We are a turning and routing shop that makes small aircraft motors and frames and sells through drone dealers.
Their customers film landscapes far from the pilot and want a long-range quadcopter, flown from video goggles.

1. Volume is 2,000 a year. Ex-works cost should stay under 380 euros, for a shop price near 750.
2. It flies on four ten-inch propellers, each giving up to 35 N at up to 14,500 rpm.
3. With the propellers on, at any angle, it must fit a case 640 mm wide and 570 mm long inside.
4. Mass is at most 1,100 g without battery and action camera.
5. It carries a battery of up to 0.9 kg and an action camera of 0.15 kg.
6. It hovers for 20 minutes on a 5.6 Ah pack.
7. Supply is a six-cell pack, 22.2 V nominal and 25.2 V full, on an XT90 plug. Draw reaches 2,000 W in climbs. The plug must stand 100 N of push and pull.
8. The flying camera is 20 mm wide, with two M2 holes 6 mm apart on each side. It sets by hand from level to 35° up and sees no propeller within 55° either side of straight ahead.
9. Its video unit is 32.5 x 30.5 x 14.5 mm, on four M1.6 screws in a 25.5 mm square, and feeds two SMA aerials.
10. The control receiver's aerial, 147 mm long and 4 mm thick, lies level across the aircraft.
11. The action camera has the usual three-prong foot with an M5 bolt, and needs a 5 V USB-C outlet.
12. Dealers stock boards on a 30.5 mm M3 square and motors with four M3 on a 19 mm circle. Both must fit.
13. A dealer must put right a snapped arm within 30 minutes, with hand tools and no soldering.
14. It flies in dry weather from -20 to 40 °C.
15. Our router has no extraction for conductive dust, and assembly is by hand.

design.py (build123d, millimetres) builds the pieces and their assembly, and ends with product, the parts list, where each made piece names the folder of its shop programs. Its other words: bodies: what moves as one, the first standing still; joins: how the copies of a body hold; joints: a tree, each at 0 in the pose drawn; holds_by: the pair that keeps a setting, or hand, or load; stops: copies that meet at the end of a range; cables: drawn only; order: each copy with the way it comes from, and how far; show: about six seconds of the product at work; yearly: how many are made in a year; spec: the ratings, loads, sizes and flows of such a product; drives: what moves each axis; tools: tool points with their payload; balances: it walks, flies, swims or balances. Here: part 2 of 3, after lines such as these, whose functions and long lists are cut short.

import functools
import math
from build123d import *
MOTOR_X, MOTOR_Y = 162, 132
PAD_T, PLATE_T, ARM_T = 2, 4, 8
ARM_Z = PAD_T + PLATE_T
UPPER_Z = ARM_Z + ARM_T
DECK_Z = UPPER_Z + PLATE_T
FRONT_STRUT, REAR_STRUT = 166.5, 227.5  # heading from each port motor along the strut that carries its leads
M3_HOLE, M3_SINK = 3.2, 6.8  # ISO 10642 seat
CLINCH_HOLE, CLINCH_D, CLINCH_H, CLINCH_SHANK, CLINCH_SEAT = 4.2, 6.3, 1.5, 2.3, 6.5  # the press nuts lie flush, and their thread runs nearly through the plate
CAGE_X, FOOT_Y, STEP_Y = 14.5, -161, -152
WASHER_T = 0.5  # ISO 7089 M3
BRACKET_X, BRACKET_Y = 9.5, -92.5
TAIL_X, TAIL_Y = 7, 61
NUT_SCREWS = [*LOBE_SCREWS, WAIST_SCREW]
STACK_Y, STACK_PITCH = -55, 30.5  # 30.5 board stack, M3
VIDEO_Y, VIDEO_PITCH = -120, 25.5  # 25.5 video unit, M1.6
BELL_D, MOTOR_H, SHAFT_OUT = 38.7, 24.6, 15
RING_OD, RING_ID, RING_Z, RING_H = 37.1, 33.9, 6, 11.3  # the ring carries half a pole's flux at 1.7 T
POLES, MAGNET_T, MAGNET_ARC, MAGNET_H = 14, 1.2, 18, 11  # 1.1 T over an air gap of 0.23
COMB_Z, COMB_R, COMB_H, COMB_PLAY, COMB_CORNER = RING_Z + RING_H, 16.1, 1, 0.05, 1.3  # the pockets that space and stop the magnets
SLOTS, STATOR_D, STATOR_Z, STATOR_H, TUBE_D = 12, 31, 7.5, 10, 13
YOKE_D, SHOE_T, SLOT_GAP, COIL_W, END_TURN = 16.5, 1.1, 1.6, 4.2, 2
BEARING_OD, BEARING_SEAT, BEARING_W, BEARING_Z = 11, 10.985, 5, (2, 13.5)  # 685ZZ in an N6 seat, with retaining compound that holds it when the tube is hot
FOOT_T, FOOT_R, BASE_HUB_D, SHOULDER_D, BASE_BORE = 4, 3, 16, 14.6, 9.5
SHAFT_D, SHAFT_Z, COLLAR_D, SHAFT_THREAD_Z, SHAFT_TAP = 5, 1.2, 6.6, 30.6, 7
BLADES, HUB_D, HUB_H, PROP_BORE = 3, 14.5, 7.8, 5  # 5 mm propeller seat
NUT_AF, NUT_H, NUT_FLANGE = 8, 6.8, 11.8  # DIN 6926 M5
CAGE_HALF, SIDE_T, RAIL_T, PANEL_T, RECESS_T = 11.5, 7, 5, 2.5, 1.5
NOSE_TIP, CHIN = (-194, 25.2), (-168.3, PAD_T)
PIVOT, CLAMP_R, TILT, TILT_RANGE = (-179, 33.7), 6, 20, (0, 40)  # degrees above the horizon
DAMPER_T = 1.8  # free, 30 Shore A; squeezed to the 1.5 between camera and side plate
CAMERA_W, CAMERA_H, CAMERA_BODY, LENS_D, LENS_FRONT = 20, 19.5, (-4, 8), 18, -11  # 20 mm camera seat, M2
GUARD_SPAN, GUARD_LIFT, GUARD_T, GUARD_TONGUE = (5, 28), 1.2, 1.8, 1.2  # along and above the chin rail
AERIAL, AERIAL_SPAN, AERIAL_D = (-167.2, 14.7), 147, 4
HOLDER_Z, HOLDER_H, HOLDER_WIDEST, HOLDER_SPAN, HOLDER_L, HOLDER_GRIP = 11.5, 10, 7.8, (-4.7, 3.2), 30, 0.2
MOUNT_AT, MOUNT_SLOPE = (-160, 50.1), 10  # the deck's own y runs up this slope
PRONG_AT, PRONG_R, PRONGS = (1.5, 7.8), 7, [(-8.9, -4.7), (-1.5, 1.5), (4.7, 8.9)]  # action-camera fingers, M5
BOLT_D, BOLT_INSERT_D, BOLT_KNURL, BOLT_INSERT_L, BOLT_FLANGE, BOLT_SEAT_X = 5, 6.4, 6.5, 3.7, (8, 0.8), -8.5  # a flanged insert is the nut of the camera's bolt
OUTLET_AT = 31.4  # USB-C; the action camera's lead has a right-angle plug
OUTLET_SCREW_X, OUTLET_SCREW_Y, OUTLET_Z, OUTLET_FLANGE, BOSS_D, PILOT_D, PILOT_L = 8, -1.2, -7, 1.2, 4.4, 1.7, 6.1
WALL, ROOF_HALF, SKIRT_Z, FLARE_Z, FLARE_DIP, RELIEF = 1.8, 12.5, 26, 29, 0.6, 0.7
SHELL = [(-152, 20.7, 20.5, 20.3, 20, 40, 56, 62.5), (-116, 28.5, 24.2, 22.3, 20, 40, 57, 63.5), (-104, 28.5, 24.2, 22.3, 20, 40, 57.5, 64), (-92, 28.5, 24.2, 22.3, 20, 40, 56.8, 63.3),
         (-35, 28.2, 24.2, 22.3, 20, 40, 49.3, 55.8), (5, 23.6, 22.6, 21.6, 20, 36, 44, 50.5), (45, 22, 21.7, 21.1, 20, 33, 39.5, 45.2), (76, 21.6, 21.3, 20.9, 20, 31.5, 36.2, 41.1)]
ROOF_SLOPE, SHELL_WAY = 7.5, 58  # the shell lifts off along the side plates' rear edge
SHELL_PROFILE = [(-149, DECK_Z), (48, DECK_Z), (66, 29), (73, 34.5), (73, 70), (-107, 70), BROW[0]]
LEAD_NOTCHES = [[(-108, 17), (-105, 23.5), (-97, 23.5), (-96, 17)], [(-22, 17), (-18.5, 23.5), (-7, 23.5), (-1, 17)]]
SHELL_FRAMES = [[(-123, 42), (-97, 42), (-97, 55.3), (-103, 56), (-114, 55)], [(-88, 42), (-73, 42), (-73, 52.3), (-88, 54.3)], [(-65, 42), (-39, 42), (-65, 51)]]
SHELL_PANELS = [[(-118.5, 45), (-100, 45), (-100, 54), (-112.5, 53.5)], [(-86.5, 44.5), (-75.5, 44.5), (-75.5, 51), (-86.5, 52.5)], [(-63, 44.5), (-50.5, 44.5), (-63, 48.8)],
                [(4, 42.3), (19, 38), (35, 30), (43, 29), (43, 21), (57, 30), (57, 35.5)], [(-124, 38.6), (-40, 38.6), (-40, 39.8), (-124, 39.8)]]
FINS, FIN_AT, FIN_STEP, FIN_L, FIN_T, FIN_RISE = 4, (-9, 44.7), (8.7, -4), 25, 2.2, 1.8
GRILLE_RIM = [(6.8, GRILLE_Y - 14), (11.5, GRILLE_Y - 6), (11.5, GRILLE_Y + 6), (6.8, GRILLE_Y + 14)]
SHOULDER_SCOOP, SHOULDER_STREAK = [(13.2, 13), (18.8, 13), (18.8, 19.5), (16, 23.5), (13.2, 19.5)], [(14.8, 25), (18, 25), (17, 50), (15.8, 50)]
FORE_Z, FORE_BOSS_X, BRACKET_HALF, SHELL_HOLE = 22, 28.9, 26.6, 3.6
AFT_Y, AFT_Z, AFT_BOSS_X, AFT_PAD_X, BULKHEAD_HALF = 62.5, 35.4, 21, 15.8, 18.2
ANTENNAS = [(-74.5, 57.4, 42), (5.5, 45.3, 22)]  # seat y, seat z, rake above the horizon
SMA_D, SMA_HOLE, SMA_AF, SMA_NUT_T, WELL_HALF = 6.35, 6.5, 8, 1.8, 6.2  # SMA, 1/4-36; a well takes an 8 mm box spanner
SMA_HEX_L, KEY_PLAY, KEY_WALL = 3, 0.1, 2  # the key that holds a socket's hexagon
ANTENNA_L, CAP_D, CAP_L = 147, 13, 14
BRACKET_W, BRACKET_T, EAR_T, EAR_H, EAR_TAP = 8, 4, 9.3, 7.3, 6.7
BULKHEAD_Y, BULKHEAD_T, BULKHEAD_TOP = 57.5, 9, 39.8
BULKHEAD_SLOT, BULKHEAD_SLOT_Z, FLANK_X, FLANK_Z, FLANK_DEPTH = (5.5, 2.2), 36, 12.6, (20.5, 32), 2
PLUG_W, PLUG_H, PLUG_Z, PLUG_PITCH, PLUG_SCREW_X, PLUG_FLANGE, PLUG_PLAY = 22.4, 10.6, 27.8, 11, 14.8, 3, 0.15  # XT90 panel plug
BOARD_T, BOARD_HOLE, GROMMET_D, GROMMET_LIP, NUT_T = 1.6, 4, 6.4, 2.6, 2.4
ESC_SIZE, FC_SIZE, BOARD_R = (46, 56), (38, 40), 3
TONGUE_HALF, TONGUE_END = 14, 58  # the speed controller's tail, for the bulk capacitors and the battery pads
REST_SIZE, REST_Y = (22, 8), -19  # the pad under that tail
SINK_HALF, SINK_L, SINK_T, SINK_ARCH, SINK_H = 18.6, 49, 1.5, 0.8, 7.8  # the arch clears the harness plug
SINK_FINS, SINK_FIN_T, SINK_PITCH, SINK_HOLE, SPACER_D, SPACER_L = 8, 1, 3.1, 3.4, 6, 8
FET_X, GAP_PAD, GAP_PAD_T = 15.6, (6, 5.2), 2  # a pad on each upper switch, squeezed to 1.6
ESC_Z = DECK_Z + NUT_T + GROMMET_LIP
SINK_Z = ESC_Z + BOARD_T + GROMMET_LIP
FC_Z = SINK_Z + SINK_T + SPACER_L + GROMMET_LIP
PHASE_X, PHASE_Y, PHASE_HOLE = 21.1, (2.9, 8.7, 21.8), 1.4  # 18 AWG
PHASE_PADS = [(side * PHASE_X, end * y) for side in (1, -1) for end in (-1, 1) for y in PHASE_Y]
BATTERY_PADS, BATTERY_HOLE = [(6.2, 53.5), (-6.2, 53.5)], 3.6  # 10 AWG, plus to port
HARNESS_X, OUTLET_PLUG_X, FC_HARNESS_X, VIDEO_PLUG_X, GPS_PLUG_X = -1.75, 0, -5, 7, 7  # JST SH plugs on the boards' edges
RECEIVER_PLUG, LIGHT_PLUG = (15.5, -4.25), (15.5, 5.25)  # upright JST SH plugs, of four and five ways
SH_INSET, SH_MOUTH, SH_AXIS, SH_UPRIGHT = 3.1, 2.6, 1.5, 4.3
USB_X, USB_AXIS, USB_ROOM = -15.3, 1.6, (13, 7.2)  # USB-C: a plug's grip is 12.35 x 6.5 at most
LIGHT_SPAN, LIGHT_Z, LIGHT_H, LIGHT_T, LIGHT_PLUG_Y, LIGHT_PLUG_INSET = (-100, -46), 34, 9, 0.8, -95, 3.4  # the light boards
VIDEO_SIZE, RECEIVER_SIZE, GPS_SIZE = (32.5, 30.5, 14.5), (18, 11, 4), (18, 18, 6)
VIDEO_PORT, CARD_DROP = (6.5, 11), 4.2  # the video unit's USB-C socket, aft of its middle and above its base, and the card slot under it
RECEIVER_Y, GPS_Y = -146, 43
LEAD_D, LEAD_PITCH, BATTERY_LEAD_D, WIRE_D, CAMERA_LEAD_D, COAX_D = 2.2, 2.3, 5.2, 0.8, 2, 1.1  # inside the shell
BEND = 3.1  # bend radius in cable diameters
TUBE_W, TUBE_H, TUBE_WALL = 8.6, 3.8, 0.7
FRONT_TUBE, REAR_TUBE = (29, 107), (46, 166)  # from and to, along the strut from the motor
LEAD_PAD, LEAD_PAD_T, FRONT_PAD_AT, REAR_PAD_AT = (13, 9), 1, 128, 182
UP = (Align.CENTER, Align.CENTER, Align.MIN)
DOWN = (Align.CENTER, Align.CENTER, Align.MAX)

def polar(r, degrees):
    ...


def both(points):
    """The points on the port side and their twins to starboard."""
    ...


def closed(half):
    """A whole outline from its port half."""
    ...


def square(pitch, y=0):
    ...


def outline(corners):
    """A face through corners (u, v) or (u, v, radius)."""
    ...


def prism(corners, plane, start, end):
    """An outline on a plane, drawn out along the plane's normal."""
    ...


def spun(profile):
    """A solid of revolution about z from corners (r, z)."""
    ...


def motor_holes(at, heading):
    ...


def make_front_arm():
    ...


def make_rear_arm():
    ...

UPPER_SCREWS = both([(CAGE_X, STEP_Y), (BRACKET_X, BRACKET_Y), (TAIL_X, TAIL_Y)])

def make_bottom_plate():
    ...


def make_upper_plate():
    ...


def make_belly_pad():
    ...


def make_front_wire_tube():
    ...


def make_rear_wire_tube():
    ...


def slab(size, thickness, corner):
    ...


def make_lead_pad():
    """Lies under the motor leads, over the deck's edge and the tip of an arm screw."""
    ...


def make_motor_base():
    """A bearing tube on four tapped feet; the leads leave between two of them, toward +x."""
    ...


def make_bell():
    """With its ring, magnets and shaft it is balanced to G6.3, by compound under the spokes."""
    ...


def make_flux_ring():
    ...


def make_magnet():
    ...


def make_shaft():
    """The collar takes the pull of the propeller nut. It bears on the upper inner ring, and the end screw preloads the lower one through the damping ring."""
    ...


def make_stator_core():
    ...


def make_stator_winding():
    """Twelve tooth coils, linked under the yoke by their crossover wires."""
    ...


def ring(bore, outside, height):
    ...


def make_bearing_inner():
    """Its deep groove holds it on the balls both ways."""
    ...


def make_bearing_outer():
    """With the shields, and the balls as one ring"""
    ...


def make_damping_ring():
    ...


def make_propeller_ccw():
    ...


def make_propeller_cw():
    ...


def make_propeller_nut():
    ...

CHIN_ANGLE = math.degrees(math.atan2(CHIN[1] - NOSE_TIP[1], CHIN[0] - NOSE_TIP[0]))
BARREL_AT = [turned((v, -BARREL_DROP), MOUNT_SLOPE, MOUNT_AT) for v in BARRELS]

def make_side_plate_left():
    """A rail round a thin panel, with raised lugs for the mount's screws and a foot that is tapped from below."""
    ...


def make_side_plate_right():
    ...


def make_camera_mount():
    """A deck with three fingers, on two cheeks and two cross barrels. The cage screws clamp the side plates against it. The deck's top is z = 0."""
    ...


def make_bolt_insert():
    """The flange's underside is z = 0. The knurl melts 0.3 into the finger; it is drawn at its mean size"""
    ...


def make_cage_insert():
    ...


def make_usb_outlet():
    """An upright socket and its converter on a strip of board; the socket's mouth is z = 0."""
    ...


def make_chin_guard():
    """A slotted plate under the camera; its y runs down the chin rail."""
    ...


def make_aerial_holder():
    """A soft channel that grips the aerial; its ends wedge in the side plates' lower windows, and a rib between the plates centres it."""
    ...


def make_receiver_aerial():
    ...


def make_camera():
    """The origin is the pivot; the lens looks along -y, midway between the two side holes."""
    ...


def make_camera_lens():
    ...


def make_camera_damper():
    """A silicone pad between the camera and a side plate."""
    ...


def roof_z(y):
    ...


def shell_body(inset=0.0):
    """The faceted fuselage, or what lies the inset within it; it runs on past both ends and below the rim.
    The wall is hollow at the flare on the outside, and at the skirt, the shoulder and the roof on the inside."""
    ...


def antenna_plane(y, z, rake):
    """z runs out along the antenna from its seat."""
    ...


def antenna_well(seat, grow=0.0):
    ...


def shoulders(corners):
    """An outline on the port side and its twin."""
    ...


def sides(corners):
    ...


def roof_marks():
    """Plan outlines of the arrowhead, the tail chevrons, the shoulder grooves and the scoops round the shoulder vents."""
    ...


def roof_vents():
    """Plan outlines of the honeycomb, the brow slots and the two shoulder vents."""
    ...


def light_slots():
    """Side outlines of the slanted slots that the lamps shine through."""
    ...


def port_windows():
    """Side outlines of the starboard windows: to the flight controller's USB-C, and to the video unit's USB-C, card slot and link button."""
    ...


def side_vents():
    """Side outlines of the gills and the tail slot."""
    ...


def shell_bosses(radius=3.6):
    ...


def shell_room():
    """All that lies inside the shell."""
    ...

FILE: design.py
@functools.cache
def shell_moulding():
    """The shell before its two antenna holes are drilled."""
    skin, room = shell_body(), shell_room()
    with BuildPart() as part:
        add(skin)
        add(shell_bosses())
        for k in range(FINS):
            y, z = FIN_AT[0] + k * FIN_STEP[0], FIN_AT[1] + k * FIN_STEP[1]
            wall = 20.3 + 0.5 * k
            for side in (1, -1):
                add(prism([(side * 17, y - FIN_L), (side * (wall + 0.2), y - FIN_L), (side * (wall + FIN_RISE), y), (side * 17, y)], Plane.XY, z - FIN_T / 2, z + FIN_T / 2))
        add(room, mode=Mode.SUBTRACT)
        add(prism(SHELL_PROFILE, Plane.YZ, -40, 40), mode=Mode.INTERSECT)
        add([antenna_well(seat) for seat in ANTENNAS], mode=Mode.SUBTRACT)
        for depth, panels, marks in ((RELIEF / 2, SHELL_FRAMES, [closed(GRILLE_RIM), *shoulders(SHOULDER_STREAK)]), (RELIEF, SHELL_PANELS, roof_marks())):
            for tool in [t for panel in panels for t in sides(panel)] + [prism(mark, Plane.XY, 36, 70) for mark in marks]:
                add(tool - shell_body(depth), mode=Mode.SUBTRACT)
        add([t for corners in LEAD_NOTCHES + light_slots() + side_vents() for t in sides(corners)], mode=Mode.SUBTRACT)
        add([sides(corners)[1] for corners in port_windows()], mode=Mode.SUBTRACT)
        add([prism(vent, Plane.XY, 42, 70) for vent in roof_vents()], mode=Mode.SUBTRACT)
        with Locations(Plane.YZ), Locations((BRACKET_Y, FORE_Z), (AFT_Y, AFT_Z)):
            Cylinder(SHELL_HOLE / 2, 80, mode=Mode.SUBTRACT)
    return part.part


def make_shell():
    with BuildPart() as part:
        add(shell_moulding())
        with Locations(*[antenna_plane(*seat) for seat in ANTENNAS]):
            Cylinder(SMA_HOLE / 2, WALL + 0.2, align=DOWN, mode=Mode.SUBTRACT)
    return part.part


BRACKET_PROFILE = closed([(BRACKET_HALF, 0, 0.5), (BRACKET_HALF, EAR_H - 0.7), (BRACKET_HALF - 1, EAR_H), (BRACKET_HALF - EAR_T, EAR_H, 0.8), (BRACKET_HALF - EAR_T, BRACKET_T, 2.2)])


def make_shell_bracket():
    """A cross bar that is the nut of two arm screws and takes the shell's front screws."""
    with BuildPart() as part:
        with BuildSketch(Plane.XZ):
            add(outline(BRACKET_PROFILE))
        extrude(amount=BRACKET_W / 2, both=True)
        with Locations((BRACKET_X, 0, BRACKET_T), (-BRACKET_X, 0, BRACKET_T)):
            Hole(1.5)
        for side in (1, -1):
            with Locations(Location((side * BRACKET_HALF, 0, FORE_Z - DECK_Z), (0, side * 90, 0))):
                Cylinder(1.5, EAR_TAP, align=DOWN, mode=Mode.SUBTRACT)
                Cylinder(1.25, EAR_TAP + 1.2, align=DOWN, mode=Mode.SUBTRACT)
    return part.part


def plug_outline(grow, z=0):
    """XT90 section: square at the plus side, two corners cut at the minus side."""
    w, h = PLUG_W / 2 + grow, PLUG_H / 2 + grow
    return [(w, z - h, 1.6 + grow), (w, z + h, 1.6 + grow), (3.3 - w, z + h, 1.6), (-w, z + h - 3.3, 1.6), (-w, z - h + 3.3, 1.6), (3.3 - w, z - h, 1.6)]


BULKHEAD_TAP, AFT_FACE_X = 6, AFT_PAD_X - 0.15
BULKHEAD_PROFILE = closed([(BULKHEAD_HALF, 0, 1), (BULKHEAD_HALF, AFT_Z - DECK_Z - 5.6, 0.5), (AFT_FACE_X, AFT_Z - DECK_Z - 4.5, 2),
                           (AFT_FACE_X, AFT_Z - DECK_Z + 2.3), (ROOF_HALF - 1, BULKHEAD_TOP - DECK_Z, 2)])


def bulkhead_slot():
    return Pos(0, BULKHEAD_SLOT_Z - DECK_Z) * SlotOverall(*BULKHEAD_SLOT, mode=Mode.PRIVATE)


def bulkhead_flanks():
    """The recesses in the rear face, on each side of the plug."""
    low, high = [z - DECK_Z for z in FLANK_Z]
    return [outline(corners) for corners in shoulders([(FLANK_X, low, 2.1), (BULKHEAD_HALF + 5, low), (BULKHEAD_HALF + 5, high), (FLANK_X, high, 2.1)])]


def make_tail_bulkhead():
    """Carries the battery plug and the shell's rear screws, and is the nut of two arm screws. Its front face is y = 0."""
    with BuildPart() as part:
        with BuildSketch(Plane.XZ):
            add(outline(BULKHEAD_PROFILE))
            add([outline(plug_outline(PLUG_PLAY, PLUG_Z - DECK_Z)), bulkhead_slot()], mode=Mode.SUBTRACT)
            with Locations(*both([(PLUG_SCREW_X, PLUG_Z - DECK_Z)])):
                Circle(1.5, mode=Mode.SUBTRACT)
        extrude(amount=-BULKHEAD_T)
        with BuildSketch(Plane.XZ.offset(-BULKHEAD_T)):
            add(bulkhead_flanks())
        extrude(amount=FLANK_DEPTH, mode=Mode.SUBTRACT)
        with Locations(*both([(TAIL_X, TAIL_Y - BULKHEAD_Y)])):
            Cylinder(1.5, 6, align=UP, mode=Mode.SUBTRACT)
        for side in (1, -1):
            with Locations(Location((side * AFT_FACE_X, AFT_Y - BULKHEAD_Y, AFT_Z - DECK_Z), (0, side * 90, 0))):
                Cylinder(1.5, BULKHEAD_TAP, align=DOWN, mode=Mode.SUBTRACT)
                Cylinder(1.25, BULKHEAD_TAP + 1.2, align=DOWN, mode=Mode.SUBTRACT)
    return part.part


def make_battery_plug():
    """The flange's rear face is y = 0. The pins and the mouth are the XT90's; the flange's sizes are estimated"""
    with BuildPart() as part:
        with BuildSketch(Plane.XZ):
            RectangleRounded(2 * BULKHEAD_HALF, PLUG_H, 4)
            with Locations(*both([(PLUG_SCREW_X, 0)])):
                Circle(M3_HOLE / 2, mode=Mode.SUBTRACT)
        extrude(amount=PLUG_FLANGE)
        add(prism(plug_outline(0), Plane.XZ, -BULKHEAD_T - 2.5, 0))
        add(prism(plug_outline(-1), Plane.XZ, -BULKHEAD_T - 2.5, -1), mode=Mode.SUBTRACT)
        with Locations(Plane.XZ), Locations(*both([(PLUG_PITCH / 2, 0)])):
            Hole(2.25)
    return part.part


def make_battery_pin():
    with BuildPart() as part:
        add(spun([(0, -7), (2.25, -7), (2.25, 10, 1), (1, 10), (1, 4), (0, 4)]))
    return part.part


# ---- Antennas
def make_sma_socket():
    with BuildPart() as part:
        with BuildSketch(Plane.XY.offset(-WALL)):
            RegularPolygon(SMA_AF / 2, 6, major_radius=False, rotation=30)
        extrude(amount=-SMA_HEX_L)
        add(spun([(0, -8), (1.4, -8), (1.4, -WALL), (SMA_D / 2, -WALL), (SMA_D / 2, 9), (0, 9)]))
    return part.part


def sma_nut(height):
    with BuildPart() as part:
        with BuildSketch():
            RegularPolygon(SMA_AF / 2, 6, major_radius=False)
        extrude(amount=height)
        add(spun([(SMA_D / 2, 0), (4, 0), (4.7, 0.4), (4.7, height - 0.4), (4, height), (SMA_D / 2, height)]), mode=Mode.INTERSECT)
    return part.part


def make_sma_nut():
    return sma_nut(SMA_NUT_T)


def make_antenna_nut():
    return sma_nut(8)


def make_antenna():
    """Heights from the seat on the shell."""
    cap = ANTENNA_L - CAP_L
    with BuildPart() as part:
        add(spun([(0, 9), (SMA_D / 2, 9), (SMA_D / 2, 13), (2.6, 13), (2.4, 20), (1.9, 33), (1.5, 33), (1.5, cap - 2), (2.5, cap), (CAP_D / 2, cap, 1.2), (CAP_D / 2 - 0.3, ANTENNA_L, 1.5), (0, ANTENNA_L)]))
    return part.part


# ---- Electronics
def esc_outline():
    x, y = ESC_SIZE[0] / 2, ESC_SIZE[1] / 2
    return outline(closed([(x, -y, BOARD_R), (x, y, BOARD_R), (TONGUE_HALF, y, 1.5), (TONGUE_HALF, TONGUE_END, BOARD_R)]))


def fc_outline():
    return outline(closed([(FC_SIZE[0] / 2, end * FC_SIZE[1] / 2, BOARD_R) for end in (-1, 1)]))


def light_outline():
    return outline(closed([((LIGHT_SPAN[1] - LIGHT_SPAN[0]) / 2, end * LIGHT_H / 2, 1) for end in (-1, 1)]))


def board(face, holes=()):
    with BuildPart() as part:
        with BuildSketch():
            add(face)
            for places, d in ((square(STACK_PITCH), BOARD_HOLE), *holes):
                with Locations(*places):
                    Circle(d / 2, mode=Mode.SUBTRACT)
        extrude(amount=BOARD_T)
    return part.part


def make_speed_controller():
    return board(esc_outline(), [(PHASE_PADS, PHASE_HOLE), (BATTERY_PADS, BATTERY_HOLE)])


def make_flight_controller():
    """With the holes for the pegs and the four legs of a USB-C socket that faces starboard."""
    with BuildPart() as part:
        add(board(fc_outline(), [([(USB_X + 2.605, side * 2.89) for side in (1, -1)], 0.65)]))
        with BuildSketch():
            for along, length in ((3.105, 1.7), (-1.075, 1.4)):
                with Locations(*[(USB_X + along, side * 4.32) for side in (1, -1)]):
                    SlotOverall(length, 0.6)
        extrude(amount=BOARD_T, mode=Mode.SUBTRACT)
    return part.part


def make_light_board():
    """The lamps are on its top face, which is stuck to the shell's inner wall."""
    with BuildPart() as part:
        with BuildSketch():
            add(light_outline())
        extrude(amount=LIGHT_T)
    return part.part


def make_grommet():
    r, neck, top = GROMMET_D / 2, BOARD_HOLE / 2, BOARD_T + GROMMET_LIP
    with BuildPart() as part:
        add(spun([(1.5, -GROMMET_LIP), (r - 0.5, -GROMMET_LIP), (r, 0), (neck, 0), (neck, BOARD_T), (r, BOARD_T), (r - 0.5, top), (1.5, top)]))
    return part.part


def sink_profile():
    """Two feet over the rows of switches, and an arch with the fins between them."""
    half, floor = [], SINK_ARCH + SINK_T
    for k in range(SINK_FINS // 2):
        near, far = [(k + 0.5) * SINK_PITCH + way * SINK_FIN_T / 2 for way in (-1, 1)]
        half += [(near, floor), (near, SINK_H), (far, SINK_H), (far, floor if k < SINK_FINS // 2 - 1 else SINK_T)]
    half += [(SINK_HALF, SINK_T), (SINK_HALF, 0), (near, 0), (near - SINK_ARCH, SINK_ARCH)]
    return outline([(*p, 0.4) for p in closed(half)])


def make_heat_sink():
    """Sits on the speed controller's grommets, with its fins along the airflow."""
    with BuildPart() as part:
        with BuildSketch(Plane.XZ):
            add(sink_profile())
        extrude(amount=SINK_L / 2, both=True)
        with Locations(*square(STACK_PITCH)):
            Cylinder(SINK_HOLE / 2, SINK_T, align=UP, mode=Mode.SUBTRACT)
    return part.part


def make_gap_pad():
    return slab(GAP_PAD, GAP_PAD_T, 0.8)


def make_board_rest():
    return slab(REST_SIZE, ESC_Z - DECK_Z, 2)


def make_video_unit():
    with BuildPart() as part:
        Box(*VIDEO_SIZE, align=UP)
        fillet(part.edges().filter_by(Axis.Z), 2.5)
        with Locations((0, 0, VIDEO_SIZE[2])), GridLocations(3, 1, 8, 1):
            Box(1.4, VIDEO_SIZE[1] - 6, 1, align=DOWN, mode=Mode.SUBTRACT)
        with Locations(*square(VIDEO_PITCH)):
            Cylinder(0.8, 5, align=UP, mode=Mode.SUBTRACT)
        with BuildSketch(Plane.YZ.offset(-VIDEO_SIZE[0] / 2)), Locations(VIDEO_PORT):
            SlotOverall(8.4, 2.6)  # USB-C
            with Locations((0, -CARD_DROP)):
                Rectangle(11.2, 1.2)  # microSD
            with Locations((-5.5, 0)):
                Circle(0.7)
        extrude(amount=1.5, mode=Mode.SUBTRACT)
    return part.part


def make_receiver():
    with BuildPart() as part:
        Box(*RECEIVER_SIZE, align=UP)
        fillet(part.edges().filter_by(Axis.Z), 1)
    return part.part


def make_gps_module():
    """The ceramic patch's top face is z = 0."""
    with BuildPart() as part:
        Box(15, 15, 4, align=DOWN)
        with Locations((0, 0, -4)):
            Box(*GPS_SIZE[:2], GPS_SIZE[2] - 4, align=DOWN)
    return part.part


# ---- Standard parts
def screw(d, length, head, key, depth):
    """A screw from its head's corners (r, z), with a hexagon socket."""
    top = head[-1][1]
    with BuildPart() as part:
        add(spun([(0, -length), (0.4 * d, -length), (d / 2, 0.1 * d - length), *head, (0, top)]))
        with BuildSketch(Plane.XY.offset(top)):
            RegularPolygon(key / 2, 6, major_radius=False)
        extrude(amount=-depth, mode=Mode.SUBTRACT)
    return part.part


def countersunk_screw(length):
    return screw(3, length, [(1.5, -1.86), (3.36, 0)], 2, 1.1)


def button_screw(length):
    return screw(3, length, [(1.5, 0), (2.85, 0), (2.85, 0.3), (2.3, 1.1), (1.3, 1.65)], 2, 1.04)


def cap_screw(d, length):
    r, key = {2: (1.9, 1.5), 3: (2.75, 2.5)}[d]
    return screw(d, length, [(d / 2, 0), (r, 0), (r, 0.9 * d), (r - 0.1 * d, d)], key, 0.55 * d)


def make_video_screw():
    """Six-sided, for a spanner that reaches in between the plates."""
    with BuildPart() as part:
        with BuildSketch():
            RegularPolygon(1.6, 6, major_radius=False)
        extrude(amount=1.1)
        add(spun([(0, -8), (0.6, -8), (0.8, -7.8), (0.8, 0), (0, 0)]))
    return part.part


def make_outlet_screw():
    with BuildPart() as part:
        add(spun([(0, -6.5), (0.2, -6.5), (1.1, -4.74), (1.1, 0), (2.1, 0), (2.1, 1.06), (1.4, 1.83), (0, 1.83)]))
        with Locations((0, 0, 1.83)):
            Box(2, 0.5, 1, align=DOWN, mode=Mode.SUBTRACT)
            Box(0.5, 2, 1, align=DOWN, mode=Mode.SUBTRACT)
    return part.part


def nut(collar=0.0):
    with BuildPart() as part:
        with BuildSketch():
            RegularPolygon(2.75, 6, major_radius=False)
        extrude(amount=NUT_T)
        if collar:
            with Locations((0, 0, NUT_T)):
                Cone(2.6, 2.2, collar, align=UP)
        Hole(1.5)
    return part.part


def make_press_nut():
    with BuildPart() as part:
        add(spun([(1.5, -CLINCH_SHANK), (CLINCH_HOLE / 2, -CLINCH_SHANK), (CLINCH_HOLE / 2, 0), (CLINCH_D / 2, 0), (CLINCH_D / 2, CLINCH_H), (1.5, CLINCH_H)]))
    return part.part


# ---- Places
# name, x, y, heading of the leads, hand, angle of the first blade as drawn
ROTORS = [("front left", MOTOR_X, -MOTOR_Y, FRONT_STRUT, 1, -63), ("front right", -MOTOR_X, -MOTOR_Y, 180 - FRONT_STRUT, -1, -111),
          ("rear right", -MOTOR_X, MOTOR_Y, 180 - REAR_STRUT, 1, -159), ("rear left", MOTOR_X, MOTOR_Y, REAR_STRUT, -1, -1)]
MOTORS = [Location((x, y, UPPER_Z), heading) for _, x, y, heading, _, _ in ROTORS]
PROPELLERS = [Location((x, y, UPPER_Z + MOTOR_H), angle) for _, x, y, _, _, angle in ROTORS]
MOUNT = Location((0, *MOUNT_AT), (MOUNT_SLOPE, 0, 0))
CAMERA = Location((0, *PIVOT), (-TILT, 0, 0))
SEATS = [antenna_plane(*seat).location for seat in ANTENNAS]
GPS = Location((0, GPS_Y, roof_z(GPS_Y) - WALL), (-ROOF_SLOPE, 0, 0))
FROM_BELOW = Rot(180, 0, 0)
SIDES = (1, -1)


def light_plane(side):
    """A light board's inner face, parallel to the shell's wall between flare and waist; y runs up it."""
    _, skirt, flare, waist, _, waist_z, *_ = SHELL[3]
    low, high = Vector(side * (flare - WALL), 0, FLARE_Z - WALL * FLARE_DIP), Vector(side * (waist - WALL), 0, waist_z)
    wall = Plane(low + (high - low) * ((LIGHT_Z - low.Z) / (high.Z - low.Z)) + (0, sum(LIGHT_SPAN) / 2, 0), x_dir=(0, side, 0), z_dir=Vector(0, side, 0).cross(high - low))
    return wall.offset(-LIGHT_T)


LIGHTS = [light_plane(side).location for side in SIDES]

if __name__ == "__main__":
    front_arm, rear_arm, front_tube, rear_tube = make_front_arm(), make_rear_arm(), make_front_wire_tube(), make_rear_wire_tube()
    base, bell, flux_ring, magnet, shaft = make_motor_base(), make_bell(), make_flux_ring(), make_magnet(), make_shaft()
    core, winding, inner, outer, damping_ring = make_stator_core(), make_stator_winding(), make_bearing_inner(), make_bearing_outer(), make_damping_ring()
    ccw, cw, propeller_nut, washer = make_propeller_ccw(), make_propeller_cw(), make_propeller_nut(), ring(M3_HOLE, 7, WASHER_T)
    insert, damper, grommet, press_nut, pin = make_cage_insert(), make_camera_damper(), make_grommet(), make_press_nut(), make_battery_pin()
    lead_pad, gap_pad, spacer = make_lead_pad(), make_gap_pad(), ring(M3_HOLE, SPACER_D, SPACER_L)
    socket, socket_nut, antenna, antenna_nut = make_sma_socket(), make_sma_nut(), make_antenna(), make_antenna_nut()
    sunk, button = {n: countersunk_screw(n) for n in (8, 12, 16, 20, 35)}, {n: button_screw(n) for n in (6, 8, 12)}
    m16, tapping, m2, m3, plain_nut, lock_nut = make_video_screw(), make_outlet_screw(), cap_screw(2, 5), cap_screw(3, 10), nut(), nut(1.6)
    flipped, stack = Location((0, 0, UPPER_Z), (0, 180, 0)), square(STACK_PITCH, STACK_Y)
    assembly = Compound(children=[
        Location((0, 0, PAD_T)) * make_bottom_plate(),  # Bottom plate-1
        Location((0, 0, UPPER_Z)) * make_upper_plate(),  # Upper plate-1
        Location((0, 0, 0)) * make_belly_pad(),  # Belly pad-1
        *[place * front_arm for place in (Pos(0, 0, ARM_Z), flipped)],  # Front arm
        *[place * rear_arm for place in (Pos(0, 0, ARM_Z), flipped)],  # Rear arm
        *[Pos(x, y, DECK_Z - CLINCH_H) * press_nut for x, y in both(NUT_SCREWS)],  # Press nut
        *[Pos(x, y, PAD_T) * FROM_BELOW * sunk[16] for x, y in both(NUT_SCREWS)],  # Arm screw
        *[Pos(x, y, PAD_T) * FROM_BELOW * sunk[20] for x, y in UPPER_SCREWS],  # Long arm screw
        *[Pos(x, y, PAD_T) * FROM_BELOW * sunk[8] for x, y in both([(CAGE_X, FOOT_Y)])],  # Foot screw
        *[Pos(x, y, ARM_Z) * washer for x, y in both([(CAGE_X, FOOT_Y)])],  # Foot shim
        *[m * Pos(FRONT_TUBE[0], 0, TUBE_H / 2) * front_tube for m in MOTORS[:2]],  # Front wire tube
        *[m * Pos(REAR_TUBE[0], 0, TUBE_H / 2) * rear_tube for m in MOTORS[2:]],  # Rear wire tube
        *[m * Pos(at, 0, PLATE_T) * lead_pad for m, at in zip(MOTORS, (FRONT_PAD_AT, FRONT_PAD_AT, REAR_PAD_AT, REAR_PAD_AT))],  # Lead pad
        *[m * base for m in MOTORS],  # Motor base
        *[m * Pos(x, y, -ARM_T) * FROM_BELOW * button[12] for m in MOTORS for x, y in motor_holes((0, 0), 0)],  # Motor screw, thread lock
        *[m * Pos(0, 0, STATOR_Z) * core for m in MOTORS],  # Stator core
        *[m * Pos(0, 0, STATOR_Z) * winding for m in MOTORS],  # Stator winding
        *[m * Pos(0, 0, z) * outer for m in MOTORS for z in BEARING_Z],  # Bearing outer ring
        *[m * Pos(0, 0, z) * inner for m in MOTORS for z in BEARING_Z],  # Bearing inner ring
        *[m * shaft for m in MOTORS],  # Motor shaft

        *[m * bell for m in MOTORS],  # Rotor bell
        *[m * Pos(0, 0, RING_Z) * flux_ring for m in MOTORS],  # Flux ring
        *[m * Location((0, 0, COMB_Z + COMB_H - MAGNET_H), 360 * k / POLES - MAGNET_ARC / 2) * magnet for m in MOTORS for k in range(POLES)],  # Rotor magnet
        *[m * Pos(0, 0, (SHAFT_Z + BEARING_Z[0]) / 2) * damping_ring for m in MOTORS],  # Damping ring
        *[m * Pos(0, 0, SHAFT_Z - WASHER_T) * washer for m in MOTORS],  # Shaft washer
        *[m * Pos(0, 0, SHAFT_Z - WASHER_T) * FROM_BELOW * button[6] for m in MOTORS],  # Shaft screw, thread lock
        *[p * ccw for p in PROPELLERS[0::2]],  # Propeller CCW
        *[p * cw for p in PROPELLERS[1::2]],  # Propeller CW
        *[p * Pos(0, 0, HUB_H) * propeller_nut for p in PROPELLERS],  # Propeller nut
        Location((CAGE_HALF, 0, 0)) * make_side_plate_left(),  # Left side plate-1
        Location((-CAGE_HALF, 0, 0)) * make_side_plate_right(),  # Right side plate-1
        *[Location((s * CAGE_HALF, y, z), (0, s * 90, 0)) * insert for s in SIDES for y, z in BARREL_AT],  # Cage insert
        *[Location((s * (CAGE_HALF + SIDE_T), y, z), (0, s * 90, 0)) * sunk[12] for s in SIDES for y, z in BARREL_AT],  # Cage screw
        MOUNT * make_camera_mount(),  # Action camera mount-1
        MOUNT * Location((BOLT_SEAT_X, *PRONG_AT), (0, -90, 0)) * make_bolt_insert(),  # Bolt insert-1
        MOUNT * Pos(0, OUTLET_AT) * make_usb_outlet(),  # USB outlet-1
        *[MOUNT * Pos(s * OUTLET_SCREW_X, OUTLET_AT + OUTLET_SCREW_Y, OUTLET_Z - OUTLET_FLANGE) * FROM_BELOW * tapping for s in SIDES],  # Outlet screw
        Location((0, *NOSE_TIP), (CHIN_ANGLE, 0, 0)) * Pos(0, 0, GUARD_LIFT) * make_chin_guard(),  # Chin guard-1
        Location((0, AERIAL[0], HOLDER_Z)) * make_aerial_holder(),  # Aerial holder-1
        Location((0, *AERIAL), (0, 90, 0)) * make_receiver_aerial(),  # Receiver aerial-1
        CAMERA * make_camera(),  # Camera-1
        CAMERA * Location((0, LENS_FRONT + 1, -CLAMP_R / 2), (90, 0, 0)) * make_camera_lens(),  # Camera lens-1
        *[CAMERA * Location((s * (CAMERA_W / 2 + CAGE_HALF - DAMPER_T) / 2, 0, -CLAMP_R / 2), (0, s * 90, 0)) * damper for s in SIDES],  # Camera damper
        *[CAMERA * Location((s * (CAGE_HALF + RECESS_T), 0, z), (0, s * 90, 0)) * m2 for s in SIDES for z in (0, -CLAMP_R)],  # Camera screw
        Location((0, 0, 0)) * make_shell(),  # Shell-1
        Location((0, BRACKET_Y, DECK_Z)) * make_shell_bracket(),  # Shell bracket-1
        *[Location((s * FORE_BOSS_X, BRACKET_Y, FORE_Z), (0, s * 90, 0)) * button[8] for s in SIDES],  # Shell front screw
        *[Location((s * AFT_BOSS_X, AFT_Y, AFT_Z), (0, s * 90, 0)) * m3 for s in SIDES],  # Shell rear screw
        Location((0, BULKHEAD_Y, DECK_Z)) * make_tail_bulkhead(),  # Tail bulkhead-1
        Location((0, BULKHEAD_Y, PLUG_Z)) * make_battery_plug(),  # Battery plug-1
        *[Location((s * PLUG_PITCH / 2, BULKHEAD_Y, PLUG_Z), (-90, 0, 0)) * pin for s in SIDES],  # Battery pin
        *[Location((s * PLUG_SCREW_X, BULKHEAD_Y - PLUG_FLANGE, PLUG_Z), (90, 0, 0)) * button[8] for s in SIDES],  # Plug screw
        *[seat * socket for seat in SEATS],  # SMA socket
        *[seat * Rot(0, 0, 30) * socket_nut for seat in SEATS],  # SMA nut
        *[seat * antenna for seat in SEATS],  # Video antenna
        *[seat * Pos(0, 0, 5) * antenna_nut for seat in SEATS],  # Antenna nut
        *[Pos(x, y, UPPER_Z) * FROM_BELOW * sunk[35] for x, y in stack],  # Stack screw
        *[Pos(x, y, DECK_Z) * plain_nut for x, y in stack],  # Stack nut
        *[Pos(x, y, z) * grommet for z in (ESC_Z, FC_Z) for x, y in stack],  # Grommet
        *[Pos(x, y, FC_Z + BOARD_T + GROMMET_LIP) * lock_nut for x, y in stack],  # Stack lock nut
        Location((0, STACK_Y, ESC_Z)) * make_speed_controller(),  # Speed controller-1
        Location((0, STACK_Y, FC_Z)) * make_flight_controller(),  # Flight controller-1
        Location((0, REST_Y, DECK_Z)) * make_board_rest(),  # Board rest-1
        Location((0, STACK_Y, SINK_Z)) * make_heat_sink(),  # Heat sink-1
        *[Pos(math.copysign(FET_X, x), STACK_Y + y, SINK_Z - GAP_PAD_T) * gap_pad for x, y in PHASE_PADS],  # Thermal gap pad
        *[Pos(x, y, SINK_Z + SINK_T) * spacer for x, y in stack],  # Stack spacer
        LIGHTS[0] * make_light_board(),  # Left light board-1
        LIGHTS[1] * make_light_board(),  # Right light board-1
        Location((0, VIDEO_Y, DECK_Z)) * make_video_unit(),  # Video unit-1
        *[Pos(x, y, UPPER_Z) * FROM_BELOW * m16 for x, y in square(VIDEO_PITCH, VIDEO_Y)],  # Video screw
        Location((0, RECEIVER_Y, DECK_Z)) * make_receiver(),  # Receiver-1
        GPS * make_gps_module(),  # GPS module-1
    ])


# ---- Aids for the product's lists
def copies(name, *numbers):
    return [f"{name}-{n}" for n in numbers]


def nth(name, motor, each):
    """The copies of a piece that belong to one motor."""
    return copies(name, *range((motor - 1) * each + 1, motor * each + 1))


def thread(male, d, pitch, start, end):
    return {"male": male, "d": d, "pitch": pitch, "from": list(start), "to": list(end)}


def made(folder, material, finish, **more):
    return {"folder": folder, "material": material, "finish": finish, **more}


def bought(name, finish, material, grams, **more):
    return {"bought": name, "finish": finish, "material": material, "grams": grams, **more}


def put(names, way=None, travel=0):
    names = [names] if isinstance(names, str) else names
    return {"put": names, "from": list(way), "travel": travel} if way else {"put": names}


def slanted(degrees):
    return (0, *polar(1, degrees))


ABOVE, BELOW, PORT, STARBOARD, AHEAD = (0, 0, 1), (0, 0, -1), (1, 0, 0), (-1, 0, 0), (0, -1, 0)
PROPELLER_COPIES = ["Propeller CCW-1", "Propeller CW-1", "Propeller CCW-2", "Propeller CW-2"]
ARM_COPIES = ["Front arm-1", "Front arm-2", "Rear arm-2", "Rear arm-1"]
LIGHT_COPIES, GAP_PAD_COPIES = ["Left light board-1", "Right light board-1"], copies("Thermal gap pad", *range(1, len(PHASE_PADS) + 1))
TUBE_COPIES = ["Front wire tube-1", "Front wire tube-2", "Rear wire tube-1", "Rear wire tube-2"]


def rotor_copies(n):
    single = ("Motor shaft", "Rotor bell", "Flux ring", "Damping ring", "Shaft washer", "Shaft screw, thread lock", "Propeller nut")
    return [*[f"{name}-{n}" for name in single], PROPELLER_COPIES[n - 1], *nth("Rotor magnet", n, POLES), *nth("Bearing inner ring", n, 2)]


def motor_joins(n):
    return [[f"Stator core-{n}", f"Motor base-{n}", "glue"], [f"Flux ring-{n}", f"Rotor bell-{n}", "glue"], [f"Motor shaft-{n}", f"Rotor bell-{n}", "press"],
            *[[c, f"Flux ring-{n}", "glue"] for c in nth("Rotor magnet", n, POLES)], *[[c, f"Motor base-{n}", "press"] for c in nth("Bearing outer ring", n, 2)],
            [TUBE_COPIES[n - 1], ARM_COPIES[n - 1], "glue"], [f"Lead pad-{n}", "Upper plate-1", "glue"]]


def motor_steps(n):
    lower, upper = zip(nth("Bearing outer ring", n, 2), nth("Bearing inner ring", n, 2))
    return [{"group": f"rotor {n}", "steps": [put(f"Rotor bell-{n}"), put(f"Motor shaft-{n}", BELOW, 40), put(f"Flux ring-{n}", BELOW, 20),
                                              *[put(nth("Rotor magnet", n, POLES)[pole::2], BELOW, 20) for pole in (0, 1)]]},
            {"group": f"motor {n}", "steps": [put(f"Motor base-{n}"), put(list(lower), BELOW, 12), put(list(upper), ABOVE, 10), put([f"Stator core-{n}", f"Stator winding-{n}"], ABOVE, 20),
                                              put(f"@rotor {n}", ABOVE, 25), put(f"Damping ring-{n}", BELOW, 8), put(f"Shaft washer-{n}", BELOW, 8), put(f"Shaft screw, thread lock-{n}", BELOW, 12)]},
            put(f"@motor {n}", ABOVE, 20), put(nth("Motor screw, thread lock", n, 4), BELOW, 16)]


def board_steps(name, first):
    return [{"group": name.lower(), "steps": [put(f"{name}-1"), put(copies("Grommet", *range(first, first + 4)), ABOVE, 8)]}, put(f"@{name.lower()}", ABOVE, 32)]


def antenna_steps(n):
    out = slanted(ANTENNAS[n - 1][2])
    return [put(f"SMA socket-{n}", [-v for v in out], 14), put(f"SMA nut-{n}", out, 25), put([f"Video antenna-{n}", f"Antenna nut-{n}"], out, 25)]


# ---- Cables
BLACK, RED, WHITE, GREY = "black rubber", "#b3221c plastic", "#d8d8d8 plastic", "#77777a plastic"
BROWN, YELLOW = "#6b4226 plastic", "#d9b81c plastic"
ESC_TOP, FC_TOP = ESC_Z + BOARD_T, FC_Z + BOARD_T
ESC_MOUTH, FC_MOUTH = [size[1] / 2 - SH_INSET + SH_MOUTH for size in (ESC_SIZE, FC_SIZE)]
FC_WIRES, UPRIGHT_MOUTH, LEAD_Z = FC_TOP + SH_AXIS, FC_TOP + SH_UPRIGHT, DECK_Z + LEAD_PAD_T + LEAD_D / 2
GPS_FOLD = [(12, -5, FC_WIRES), (12, 24, FC_WIRES), (12, 24, FC_WIRES - 5.2), (12, -2, FC_WIRES - 5.2), (12, -2, FC_WIRES - 10.4), (12, 22, FC_WIRES - 10.4)]  # spare length, for lifting the shell
CAMERA_BOW = (-3, -153, 39)  # spare length, for tilting the camera
VIDEO_FRONT, VIDEO_REAR = VIDEO_Y - VIDEO_SIZE[1] / 2, VIDEO_Y + VIDEO_SIZE[1] / 2


def on(place, *point):
    return tuple((place * Pos(*point)).position)


def cable(d, finish, corners, first="frame"):
    """Straight runs between the corners, joined by round bends."""
    points = [Vector(c) for c in corners]
    ways = [(b - a).normalized() for a, b in zip(points, points[1:])]
    through = [(points[0], ways[0])]
    for p, a, b in zip(points[1:], ways, ways[1:]):
        back = BEND * d * math.tan(math.radians(a.get_angle(b)) / 2)
        through += [(p - a * back, a), (p + b * back, b)]
    through.append((points[-1], ways[-1]))
    return {"d": d, "finish": finish, "through": [[first if k == 0 else "frame", [round(v, 2) for v in p], [round(v, 3) for v in way]] for k, (p, way) in enumerate(through)]}


def ribbon(finishes, corners, across=PORT):
    """Wires side by side, at a JST SH plug's 1 mm pitch. across: how they lie at the start; each bend mirrors it."""
    points, across = [Vector(c) for c in corners], Vector(across)
    ways, spreads = [(b - a).normalized() for a, b in zip(points, points[1:])], [across]
    for a, b in zip(ways, [*ways[1:], ways[-1]]):
        mitre = (a + b).normalized()
        spreads.append(across - a * (across.dot(mitre) / a.dot(mitre)))
        across -= mitre * (2 * across.dot(mitre))
    return [cable(WIRE_D, finish, [p + spread * (k - (len(finishes) - 1) / 2) for p, spread in zip(points, spreads)]) for k, finish in enumerate(finishes)]


def strut_run(motor, tube, climb, across):
    """From the winding, down between two feet, through the tube and up onto the lead pad."""
    low, high = TUBE_H / 2, PLATE_T + LEAD_PAD_T + LEAD_D / 2
    return [on(motor, r, across, z) for r, z in ((9.3, STATOR_Z - END_TURN - LEAD_D / 2), (15.5, low), (tube[1] + 1.6, low), (tube[1] + climb, high))]


def phase_pad(end, k):
    """The inner lead ends on the nearest pad, the outer one on the next, and the middle one passes over both."""
    return PHASE_X, STACK_Y + end * PHASE_Y[(2, 0, 1)[k + 1]], ESC_TOP + LEAD_D / 2


def front_lead(k):
    """Through the shell's notch and over the bracket, onto the top of its pad."""
    step = k * LEAD_PITCH
    fan = ([(20.2, -81.2, 25.8)], [(20.3, -83, 28.3), (20.3, -64, 28.3)], [(23.3, -83.5, 25.7), (23.3, -70, 25.7)])[k + 1]
    return [*strut_run(MOTORS[0], FRONT_TUBE, 12, -step), (32, -101 + step, LEAD_Z), (10.3 + step, -101 + step, 23.8), (10.3 + step, (-84.8, -86.6, -87.5)[k + 1], 25.8), *fan, phase_pad(-1, k)]


def rear_lead(k):
    """Through the shell's notch and up beside the speed controller's tail, onto the top of its pad."""
    step = k * LEAD_PITCH
    fan = ([(17.6, -24.5, 25.8)], [(20.1, -25, 28.3), (20.3, -46, 28.3)], [(22.2, -24.5, 25.7), (23.3, -33.5, 25.7), (23.3, -40, 25.7)])[k + 1]
    return [*strut_run(MOTORS[3], REAR_TUBE, 8, step), (33 + 0.55 * step, -7.5 - 0.85 * step, LEAD_Z), (19.6 + step, -13.5 - 0.5 * step, LEAD_Z + 0.6), *fan, phase_pad(1, k)]


def light_lead(side):
    """From the flight controller, forward under the roof and down into a light board's plug; lifting the shell slackens it."""
    (x, y), lane, z = LIGHT_PLUG, 2.5 + 9 * side, 51.5
    y, mouth = STACK_Y + y - 1.5 * side, [on(LIGHTS[side < 0], side * (LIGHT_PLUG_Y - sum(LIGHT_SPAN) / 2), LIGHT_H / 2 + up, -SH_AXIS) for up in (SH_MOUTH - LIGHT_PLUG_INSET, 7)]
    return ribbon([RED, BLACK], [(x, y, UPRIGHT_MOUTH), (x, y, z), (lane - 2, y, z), (side * 11, -88, z), (side * 11, LIGHT_PLUG_Y, mouth[1][2]), *mouth[::-1]], AHEAD)


def antenna_lead(seat, x, *between):
    """The points between lay a spare loop, so that the shell lifts far enough to unplug the lead."""
    return cable(COAX_D, GREY, [on(seat, 0, 0, -8), on(seat, 0, 0, -12), *between, (x, VIDEO_REAR + 5, 30), (x, VIDEO_REAR, 30)])


# The signal leads end in JST SH and U.FL plugs, whose housings are left out
CABLES = [
    *[cable(LEAD_D, BLACK, [(side * x, y, z) for x, y, z in lead(k)]) for lead in (front_lead, rear_lead) for side in SIDES for k in (-1, 0, 1)],
    *[cable(BATTERY_LEAD_D, finish, [(side * PLUG_PITCH / 2, BULKHEAD_Y - 7, PLUG_Z), (side * PLUG_PITCH / 2, 42, PLUG_Z), (side * 11, 24, 25), (x, 7, ESC_TOP + BATTERY_LEAD_D / 2),
                                     (x, STACK_Y + y, ESC_TOP + BATTERY_LEAD_D / 2)]) for side, finish, (x, y) in zip(SIDES, (RED, BLACK), BATTERY_PADS)],
    *ribbon([RED, RED, BLACK, BLACK, RED, *[WHITE] * 5], [(HARNESS_X, STACK_Y - ESC_MOUTH, ESC_TOP + SH_AXIS), (HARNESS_X, -86, ESC_TOP + SH_AXIS), (HARNESS_X, -86, 30.5),
                                                          (FC_HARNESS_X, -86, 38), (FC_HARNESS_X, -86, FC_WIRES), (FC_HARNESS_X, STACK_Y - FC_MOUTH, FC_WIRES)]),
    *ribbon([RED, BLACK, WHITE, GREY, BROWN, YELLOW], [(VIDEO_PLUG_X, STACK_Y - FC_MOUTH, FC_WIRES), (VIDEO_PLUG_X, -88, FC_WIRES), (VIDEO_PLUG_X, -99, 29.5), (VIDEO_PLUG_X, VIDEO_REAR, 29.5)]),
    *ribbon([BLACK, RED], [(OUTLET_PLUG_X, STACK_Y - ESC_MOUTH, ESC_Z - SH_AXIS), (OUTLET_PLUG_X, -86, ESC_Z - SH_AXIS), (OUTLET_PLUG_X, -100, 38),
                           on(MOUNT, 0, OUTLET_AT, -16), on(MOUNT, 0, OUTLET_AT, OUTLET_Z - OUTLET_FLANGE)]),
    *ribbon([RED, BLACK, WHITE, GREY], [(RECEIVER_PLUG[0], STACK_Y + RECEIVER_PLUG[1], UPRIGHT_MOUTH), (RECEIVER_PLUG[0], STACK_Y + RECEIVER_PLUG[1], 48.6), (8, STACK_Y + RECEIVER_PLUG[1], 48.6),
                                        (8, -86, 46), (6, -108, 35.5), (6, RECEIVER_Y + 2, 35.5), (6, RECEIVER_Y + 2, DECK_Z + RECEIVER_SIZE[2])], AHEAD),
    *ribbon([GREY, WHITE, BLACK, RED], [(GPS_PLUG_X, STACK_Y + FC_MOUTH, FC_WIRES), (GPS_PLUG_X, -28, FC_WIRES), *GPS_FOLD, on(GPS, 6, -14, -5), on(GPS, 6, -GPS_SIZE[1] / 2, -5)]),
    *[wire for side in SIDES for wire in light_lead(side)],
    cable(CAMERA_LEAD_D, BLACK, [on(CAMERA, 0, CAMERA_BODY[1], -CLAMP_R / 2), on(CAMERA, 0, CAMERA_BODY[1] + 8, -CLAMP_R / 2), CAMERA_BOW, (-3, -143, 27), (-3, VIDEO_FRONT, 27)], "camera"),
    cable(COAX_D, BLACK, [(-5, AERIAL[0], AERIAL[1] + AERIAL_D / 2), (-5, AERIAL[0], 23.2), (-5, -159, 23.2), (-5, -155, 20.5), (-5, RECEIVER_Y - RECEIVER_SIZE[1] / 2, 20.5)]),
    antenna_lead(SEATS[0], -5, (0, -94, 50), (0, -114, 50), (-7.5, -114, 50), (-7.5, -64, 48), (0, -64, 46.5), (0, -80, 45.5), (-5, -90, 45)),
    antenna_lead(SEATS[1], -9, (0, -17, 44), (0, -46, 47), (-7.5, -46, 47), (-7.5, -14, 46), (-15, -14, 45), (-15, -24, 45.5), (-10, -36, 46), (-9, -52, 46), (-9, -88, 45))]

# ---- Bill of materials and mechanism
CARBON = "phenolic laminate"
STATOR, CAMERA_UNIT = "wound stator 3110 brushless 12N14P 900 kV", "DJI O3 FPV camera module"
ANTENNA, PLUG = "5.8 GHz video antenna with SMA plug", "XT90E-M battery plug 90 A"
STEEL = {"finish": "stainless steel"}
TOP_RPM, THRUST = 14500, 35  # at 55 A with the propeller on; newtons a rotor, estimated

product = {
    "name": "Ten-inch long-range FPV quadcopter",
    "yearly": 2000,
    "balances": True,
    "pieces": {
        "Bottom plate": made("bottom_plate", CARBON, "#38383a plastic"),
        "Upper plate": made("upper_plate", CARBON, "#38383a plastic"),
        "Front arm": made("front_arm", CARBON, "#38383a plastic"),
        "Rear arm": made("rear_arm", CARBON, "#38383a plastic"),
        "Belly pad": made("belly_pad", "rubber EPDM", "#2c2c2c plastic"),
        "Front wire tube": made("front_wire_tube", "PVC", "#242424 plastic"),
        "Rear wire tube": made("rear_wire_tube", "PVC", "#242424 plastic"),
        "Lead pad": made("lead_pad", "rubber EPDM", "#242424 plastic"),
        "Motor base": made("motor_base", "aluminium 7075-T6", "#262626 anodised", threads=[thread(False, 3, 0.5, (x, y, 0), (x, y, FOOT_T)) for x, y in motor_holes((0, 0), 0)]),
        "Rotor bell": made("rotor_bell", "aluminium 7075-T6", "#262626 anodised"),
        "Flux ring": made("flux_ring", "mild steel S235", "blackened steel"),
        "Motor shaft": made("motor_shaft", "titanium grade 2", "stainless steel", threads=[thread(True, SHAFT_D, 0.8, (0, 0, SHAFT_THREAD_Z), (0, 0, MOTOR_H + SHAFT_OUT))]),
        "Propeller CCW": made("propeller_ccw", "PA6-GF30", "#58585a plastic"),
        "Propeller CW": made("propeller_cw", "PA6-GF30", "#58585a plastic"),
        "Left side plate": made("side_plate_left", "aluminium 6061-T6", "#48484a anodised"),
        "Right side plate": made("side_plate_right", "aluminium 6061-T6", "#48484a anodised"),
        "Action camera mount": made("camera_mount", "PA6-GF30", "#2a2a2a plastic"),
        "Chin guard": made("chin_guard", "TPU", "#242424 plastic"),
        "Aerial holder": made("aerial_holder", "TPU", "#1c1c1c plastic"),
        "Camera damper": made("camera_damper", "silicone", "#1c1c1c plastic"),
        "Shell": made("shell", "ASA", "#2c2c2e plastic"),
        "Shell bracket": made("shell_bracket", "aluminium 6061-T6", "#262626 anodised"),
        "Tail bulkhead": made("tail_bulkhead", "aluminium 6061-T6", "#262626 anodised"),
        "Speed controller": made("speed_controller", "FR4", "black plastic"),
        "Flight controller": made("flight_controller", "FR4", "black plastic"),
        "Left light board": made("light_board_left", "FR4", "white plastic"),
        "Right light board": made("light_board_right", "FR4", "white plastic"),
        "Heat sink": made("heat_sink", "aluminium 6063-T6", "#262626 anodised"),
        "Thermal gap pad": made("gap_pad", "rubber", "#8a93a0 plastic"),  # ceramic-filled acrylic rubber, 5 W/mK, insulating and self-adhesive
        "Board rest": made("board_rest", "foam", "#1c1c1c plastic"),
        "Stator core": bought(STATOR, "#2f6b25 paint", "electrical steel M270-35A", 27),
        "Stator winding": bought(STATOR, "copper", "copper", 15),
        "Rotor magnet": bought("N52H arc magnet 5.1 x 11 x 1.2", "nickel", "NdFeB", 0.5),
        "Bearing outer ring": {"bought": "BEARING 685"},
        "Bearing inner ring": {"bought": "BEARING 685"},
        "Damping ring": {"bought": "ORING 5x1"},
        "Shaft washer": {"bought": "ISO7089 M3", "finish": "brass"},
        "Shaft screw, thread lock": {"bought": "ISO7380 M3x6", "finish": "blackened steel"},
        "Motor screw, thread lock": {"bought": "ISO7380 M3x12", "finish": "blackened steel"},
        "Propeller nut": bought("DIN 6926 M5 flange lock nut", "#606062 paint", "aluminium 7075-T6", 0.7, threads=[thread(False, 5, 0.8, (0, 0, 0), (0, 0, NUT_H))]),
        "Press nut": bought("M3 knurled press nut for 4 mm laminate", "stainless steel", "stainless steel 303", 0.4, threads=[thread(False, 3, 0.5, (0, 0, -CLINCH_SHANK), (0, 0, CLINCH_H))]),
        "Cage insert": {"bought": "INSERT M3x6", "finish": "brass"},
        "Bolt insert": bought("M5 flanged heat-set insert", "brass", "brass C360", 0.6, threads=[thread(False, BOLT_D, 0.8, (0, 0, BOLT_FLANGE[1]), (0, 0, -BOLT_INSERT_L))]),
        # Every machine screw is locked: with medium thread lock, or with a nylon patch where that would craze a plastic (shell, camera, battery plug).
        "Arm screw": {"bought": "ISO10642 M3x16", **STEEL},
        "Long arm screw": {"bought": "ISO10642 M3x20", **STEEL},
        "Foot screw": {"bought": "ISO10642 M3x8", **STEEL},
        "Foot shim": {"bought": "ISO7089 M3", **STEEL},
        "Cage screw": {"bought": "ISO10642 M3x12", **STEEL},
        "Stack screw": {"bought": "ISO10642 M3x35", **STEEL},
        "Stack nut": {"bought": "ISO4032 M3"},
        "Stack lock nut": {"bought": "ISO10511 M3"},
        "Stack spacer": bought("M3 nylon spacer 6 x 8", "black plastic", "PA6", 0.2),
        "Shell front screw": {"bought": "ISO7380 M3x8", **STEEL},
        "Shell rear screw": {"bought": "ISO4762 M3x10", **STEEL},
        "Plug screw": {"bought": "ISO7380 M3x8", **STEEL},
        "Camera screw": {"bought": "ISO4762 M2x5", **STEEL},
        "Outlet screw": {"bought": "TAPPING 2.2x6.5", "finish": "blackened steel"},
        "Video screw": {"bought": "ISO4017 M1.6x8", "finish": "blackened steel"},
        "Grommet": bought("M3 flight-stack damping grommet", "#d9862b plastic", "silicone", 0.2),
        "Camera": bought(CAMERA_UNIT, "#303032 plastic", "PC", 7,
                         threads=[thread(False, 2, 0.4, (s * CAMERA_W / 2, 0, z), (s * (CAMERA_W / 2 - 3), 0, z)) for s in SIDES for z in (0, -CLAMP_R)]),
        "Camera lens": bought(CAMERA_UNIT, "#20242c plastic", "glass", 1.3),
        "Video unit": bought("DJI O3 video transmitter 7.4 to 26.4 V", "#707074 paint", "aluminium 6061-T6", 28,
                             threads=[thread(False, 1.6, 0.35, (x, y, 0), (x, y, 5)) for x, y in square(VIDEO_PITCH)]),
        "USB outlet": bought("USB-C power outlet module 5 V 2 A", "#303030 plastic", "FR4", 2),
        "Receiver": bought("Crossfire Nano radio receiver 5 V", "black plastic", "FR4", 1),
        "Receiver aerial": bought("868 MHz T dipole aerial", "#1c1c1c plastic", "TPU", 3.4),
        "GPS module": bought("M10 satellite receiver module 5 V, without compass", "#b9a58a plastic", "FR4", 5),
        "Battery plug": bought(PLUG, "#e08a14 plastic", "PA6", 4),
        "Battery pin": bought(PLUG, "brass", "brass C360", 2),
        "SMA socket": bought("SMA bulkhead socket with coaxial lead", "brass", "brass C360", 3, threads=[thread(True, SMA_D, 0.706, (0, 0, -WALL), (0, 0, 9))]),
        "SMA nut": bought("SMA bulkhead nut 1/4-36", "brass", "brass C360", 0.4, threads=[thread(False, SMA_D, 0.706, (0, 0, 0), (0, 0, SMA_NUT_T))]),
        "Video antenna": bought(ANTENNA, "#2a2a2a plastic", "ABS", 7),
        "Antenna nut": bought(ANTENNA, "brass", "brass C360", 1.6, threads=[thread(False, SMA_D, 0.706, (0, 0, 0), (0, 0, 4))]),
    },
    "bodies": {"frame": ["Bottom plate-1"], **{f"{r[0]} rotor": rotor_copies(n) for n, r in enumerate(ROTORS, 1)},
               "camera": ["Camera-1", "Camera lens-1", *copies("Camera damper", 1, 2), *copies("Camera screw", 1, 2, 3, 4)]},
    "joins": [*[j for n in range(1, 5) for j in motor_joins(n)], *[[c, "Upper plate-1", "press"] for c in copies("Press nut", *range(1, 11))],
              ["Belly pad-1", "Bottom plate-1", "glue"], ["Receiver-1", "Upper plate-1", "glue"], ["Board rest-1", "Upper plate-1", "glue"], ["Board rest-1", "Speed controller-1", "glue"],
              *[[c, "Shell-1", "glue"] for c in ("GPS module-1", *LIGHT_COPIES)], *[[c, "Heat sink-1", "glue"] for c in GAP_PAD_COPIES],
              *[[c, "Action camera mount-1", "press"] for c in ("Bolt insert-1", *copies("Cage insert", 1, 2, 3, 4))],
              ["Receiver aerial-1", "Aerial holder-1", "clamp"]],
    "joints": [*[{"name": f"{name} rotor", "type": "hinge", "on": "frame", "moves": f"{name} rotor", "at": [x, y, UPPER_Z], "axis": [0, 0, hand]} for name, x, y, _, hand, _ in ROTORS],
               {"name": "camera tilt", "type": "hinge", "on": "frame", "moves": "camera", "at": [0, *PIVOT], "axis": [-1, 0, 0], "range": [t - TILT for t in TILT_RANGE],
                "holds_by": ["Camera damper-1", "Left side plate-1"]}],
    "stops": [{"joint": "camera tilt", "at": t - TILT, "between": ["Camera screw-2", "Left side plate-1"]} for t in TILT_RANGE],
    # 0.0106 N m/A: 24 A lasting, 55 A at the controller's limit
    "drives": [{"joint": f"{r[0]} rotor", "by": [f"Stator core-{n}", f"Flux ring-{n}"], "rated": 0.25, "peak": 0.58, "speed": 6 * TOP_RPM, "brake": False} for n, r in enumerate(ROTORS, 1)],
    # The pack hangs against the belly pad in two straps round the bottom plate; pack, straps and action camera are the user's and are left out
    "tools": [{"on": "Bottom plate-1", "at": [0, 0, 0], "payload_kg": 0.9}, {"on": "Action camera mount-1", "at": list(on(MOUNT, 0, *PRONG_AT)), "payload_kg": 0.15}],

    # VBAT: 6S pack, 22.2 V (25.2 V full), by the XT90 plug and two 10 AWG leads to the speed controller, across 1880 uF and a 33 V clamp.
    #   The motors' lasting 24 A each, at 56 % duty, take 54 A of the plug's lasting 90 A; all four at their limit take 206 A, which the flight controller allows for 5 s.
    #   The motors' supply has no fuse, since a blown one would drop the aircraft.
    #   Each motor: one three-phase bridge, whose processor reads the bridge's own shunt and holds it to 55 A; three 18 AWG leads through its wire tube. No encoders: the bridges read back-EMF.
    #   Ten-wire harness, 1 A a contact: video supply 1 A at 18 V on two contacts behind a 2 A fuse; flight controller 0.3 A behind its own 1 A fuse; two returns; total current; four throttle lines.
    #   USB outlet: 0.6 A behind a 1 A fuse, on two wires.
    # 10 V and 3.3 V, 0.1 A, on the speed controller: gate drivers, commutation processors and shunt amplifiers.
    # 17 V, 0.95 A, from the flight controller: video unit (UART1), which feeds the camera and both antennas by coaxial leads.
    #   Its six-wire lead runs straight, in the O3's order: supply, ground, the unit's RX, its TX, ground, S.Bus (unused).
    # 5 V, 0.7 A, from the flight controller: receiver (UART2) with its aerial, GPS (UART4; the heading comes from its course over ground), two light boards behind one switch, on the only five-way plug.
    # 3.3 V, 0.3 A, from the 5 V or from USB: processor, gyro (SPI1), barometer (I2C), log (SPI2).
    # Stop: the radio's arming switch or loss of signal shuts all four bridges; pulling the XT90 isolates the aircraft.
    "cables": CABLES,
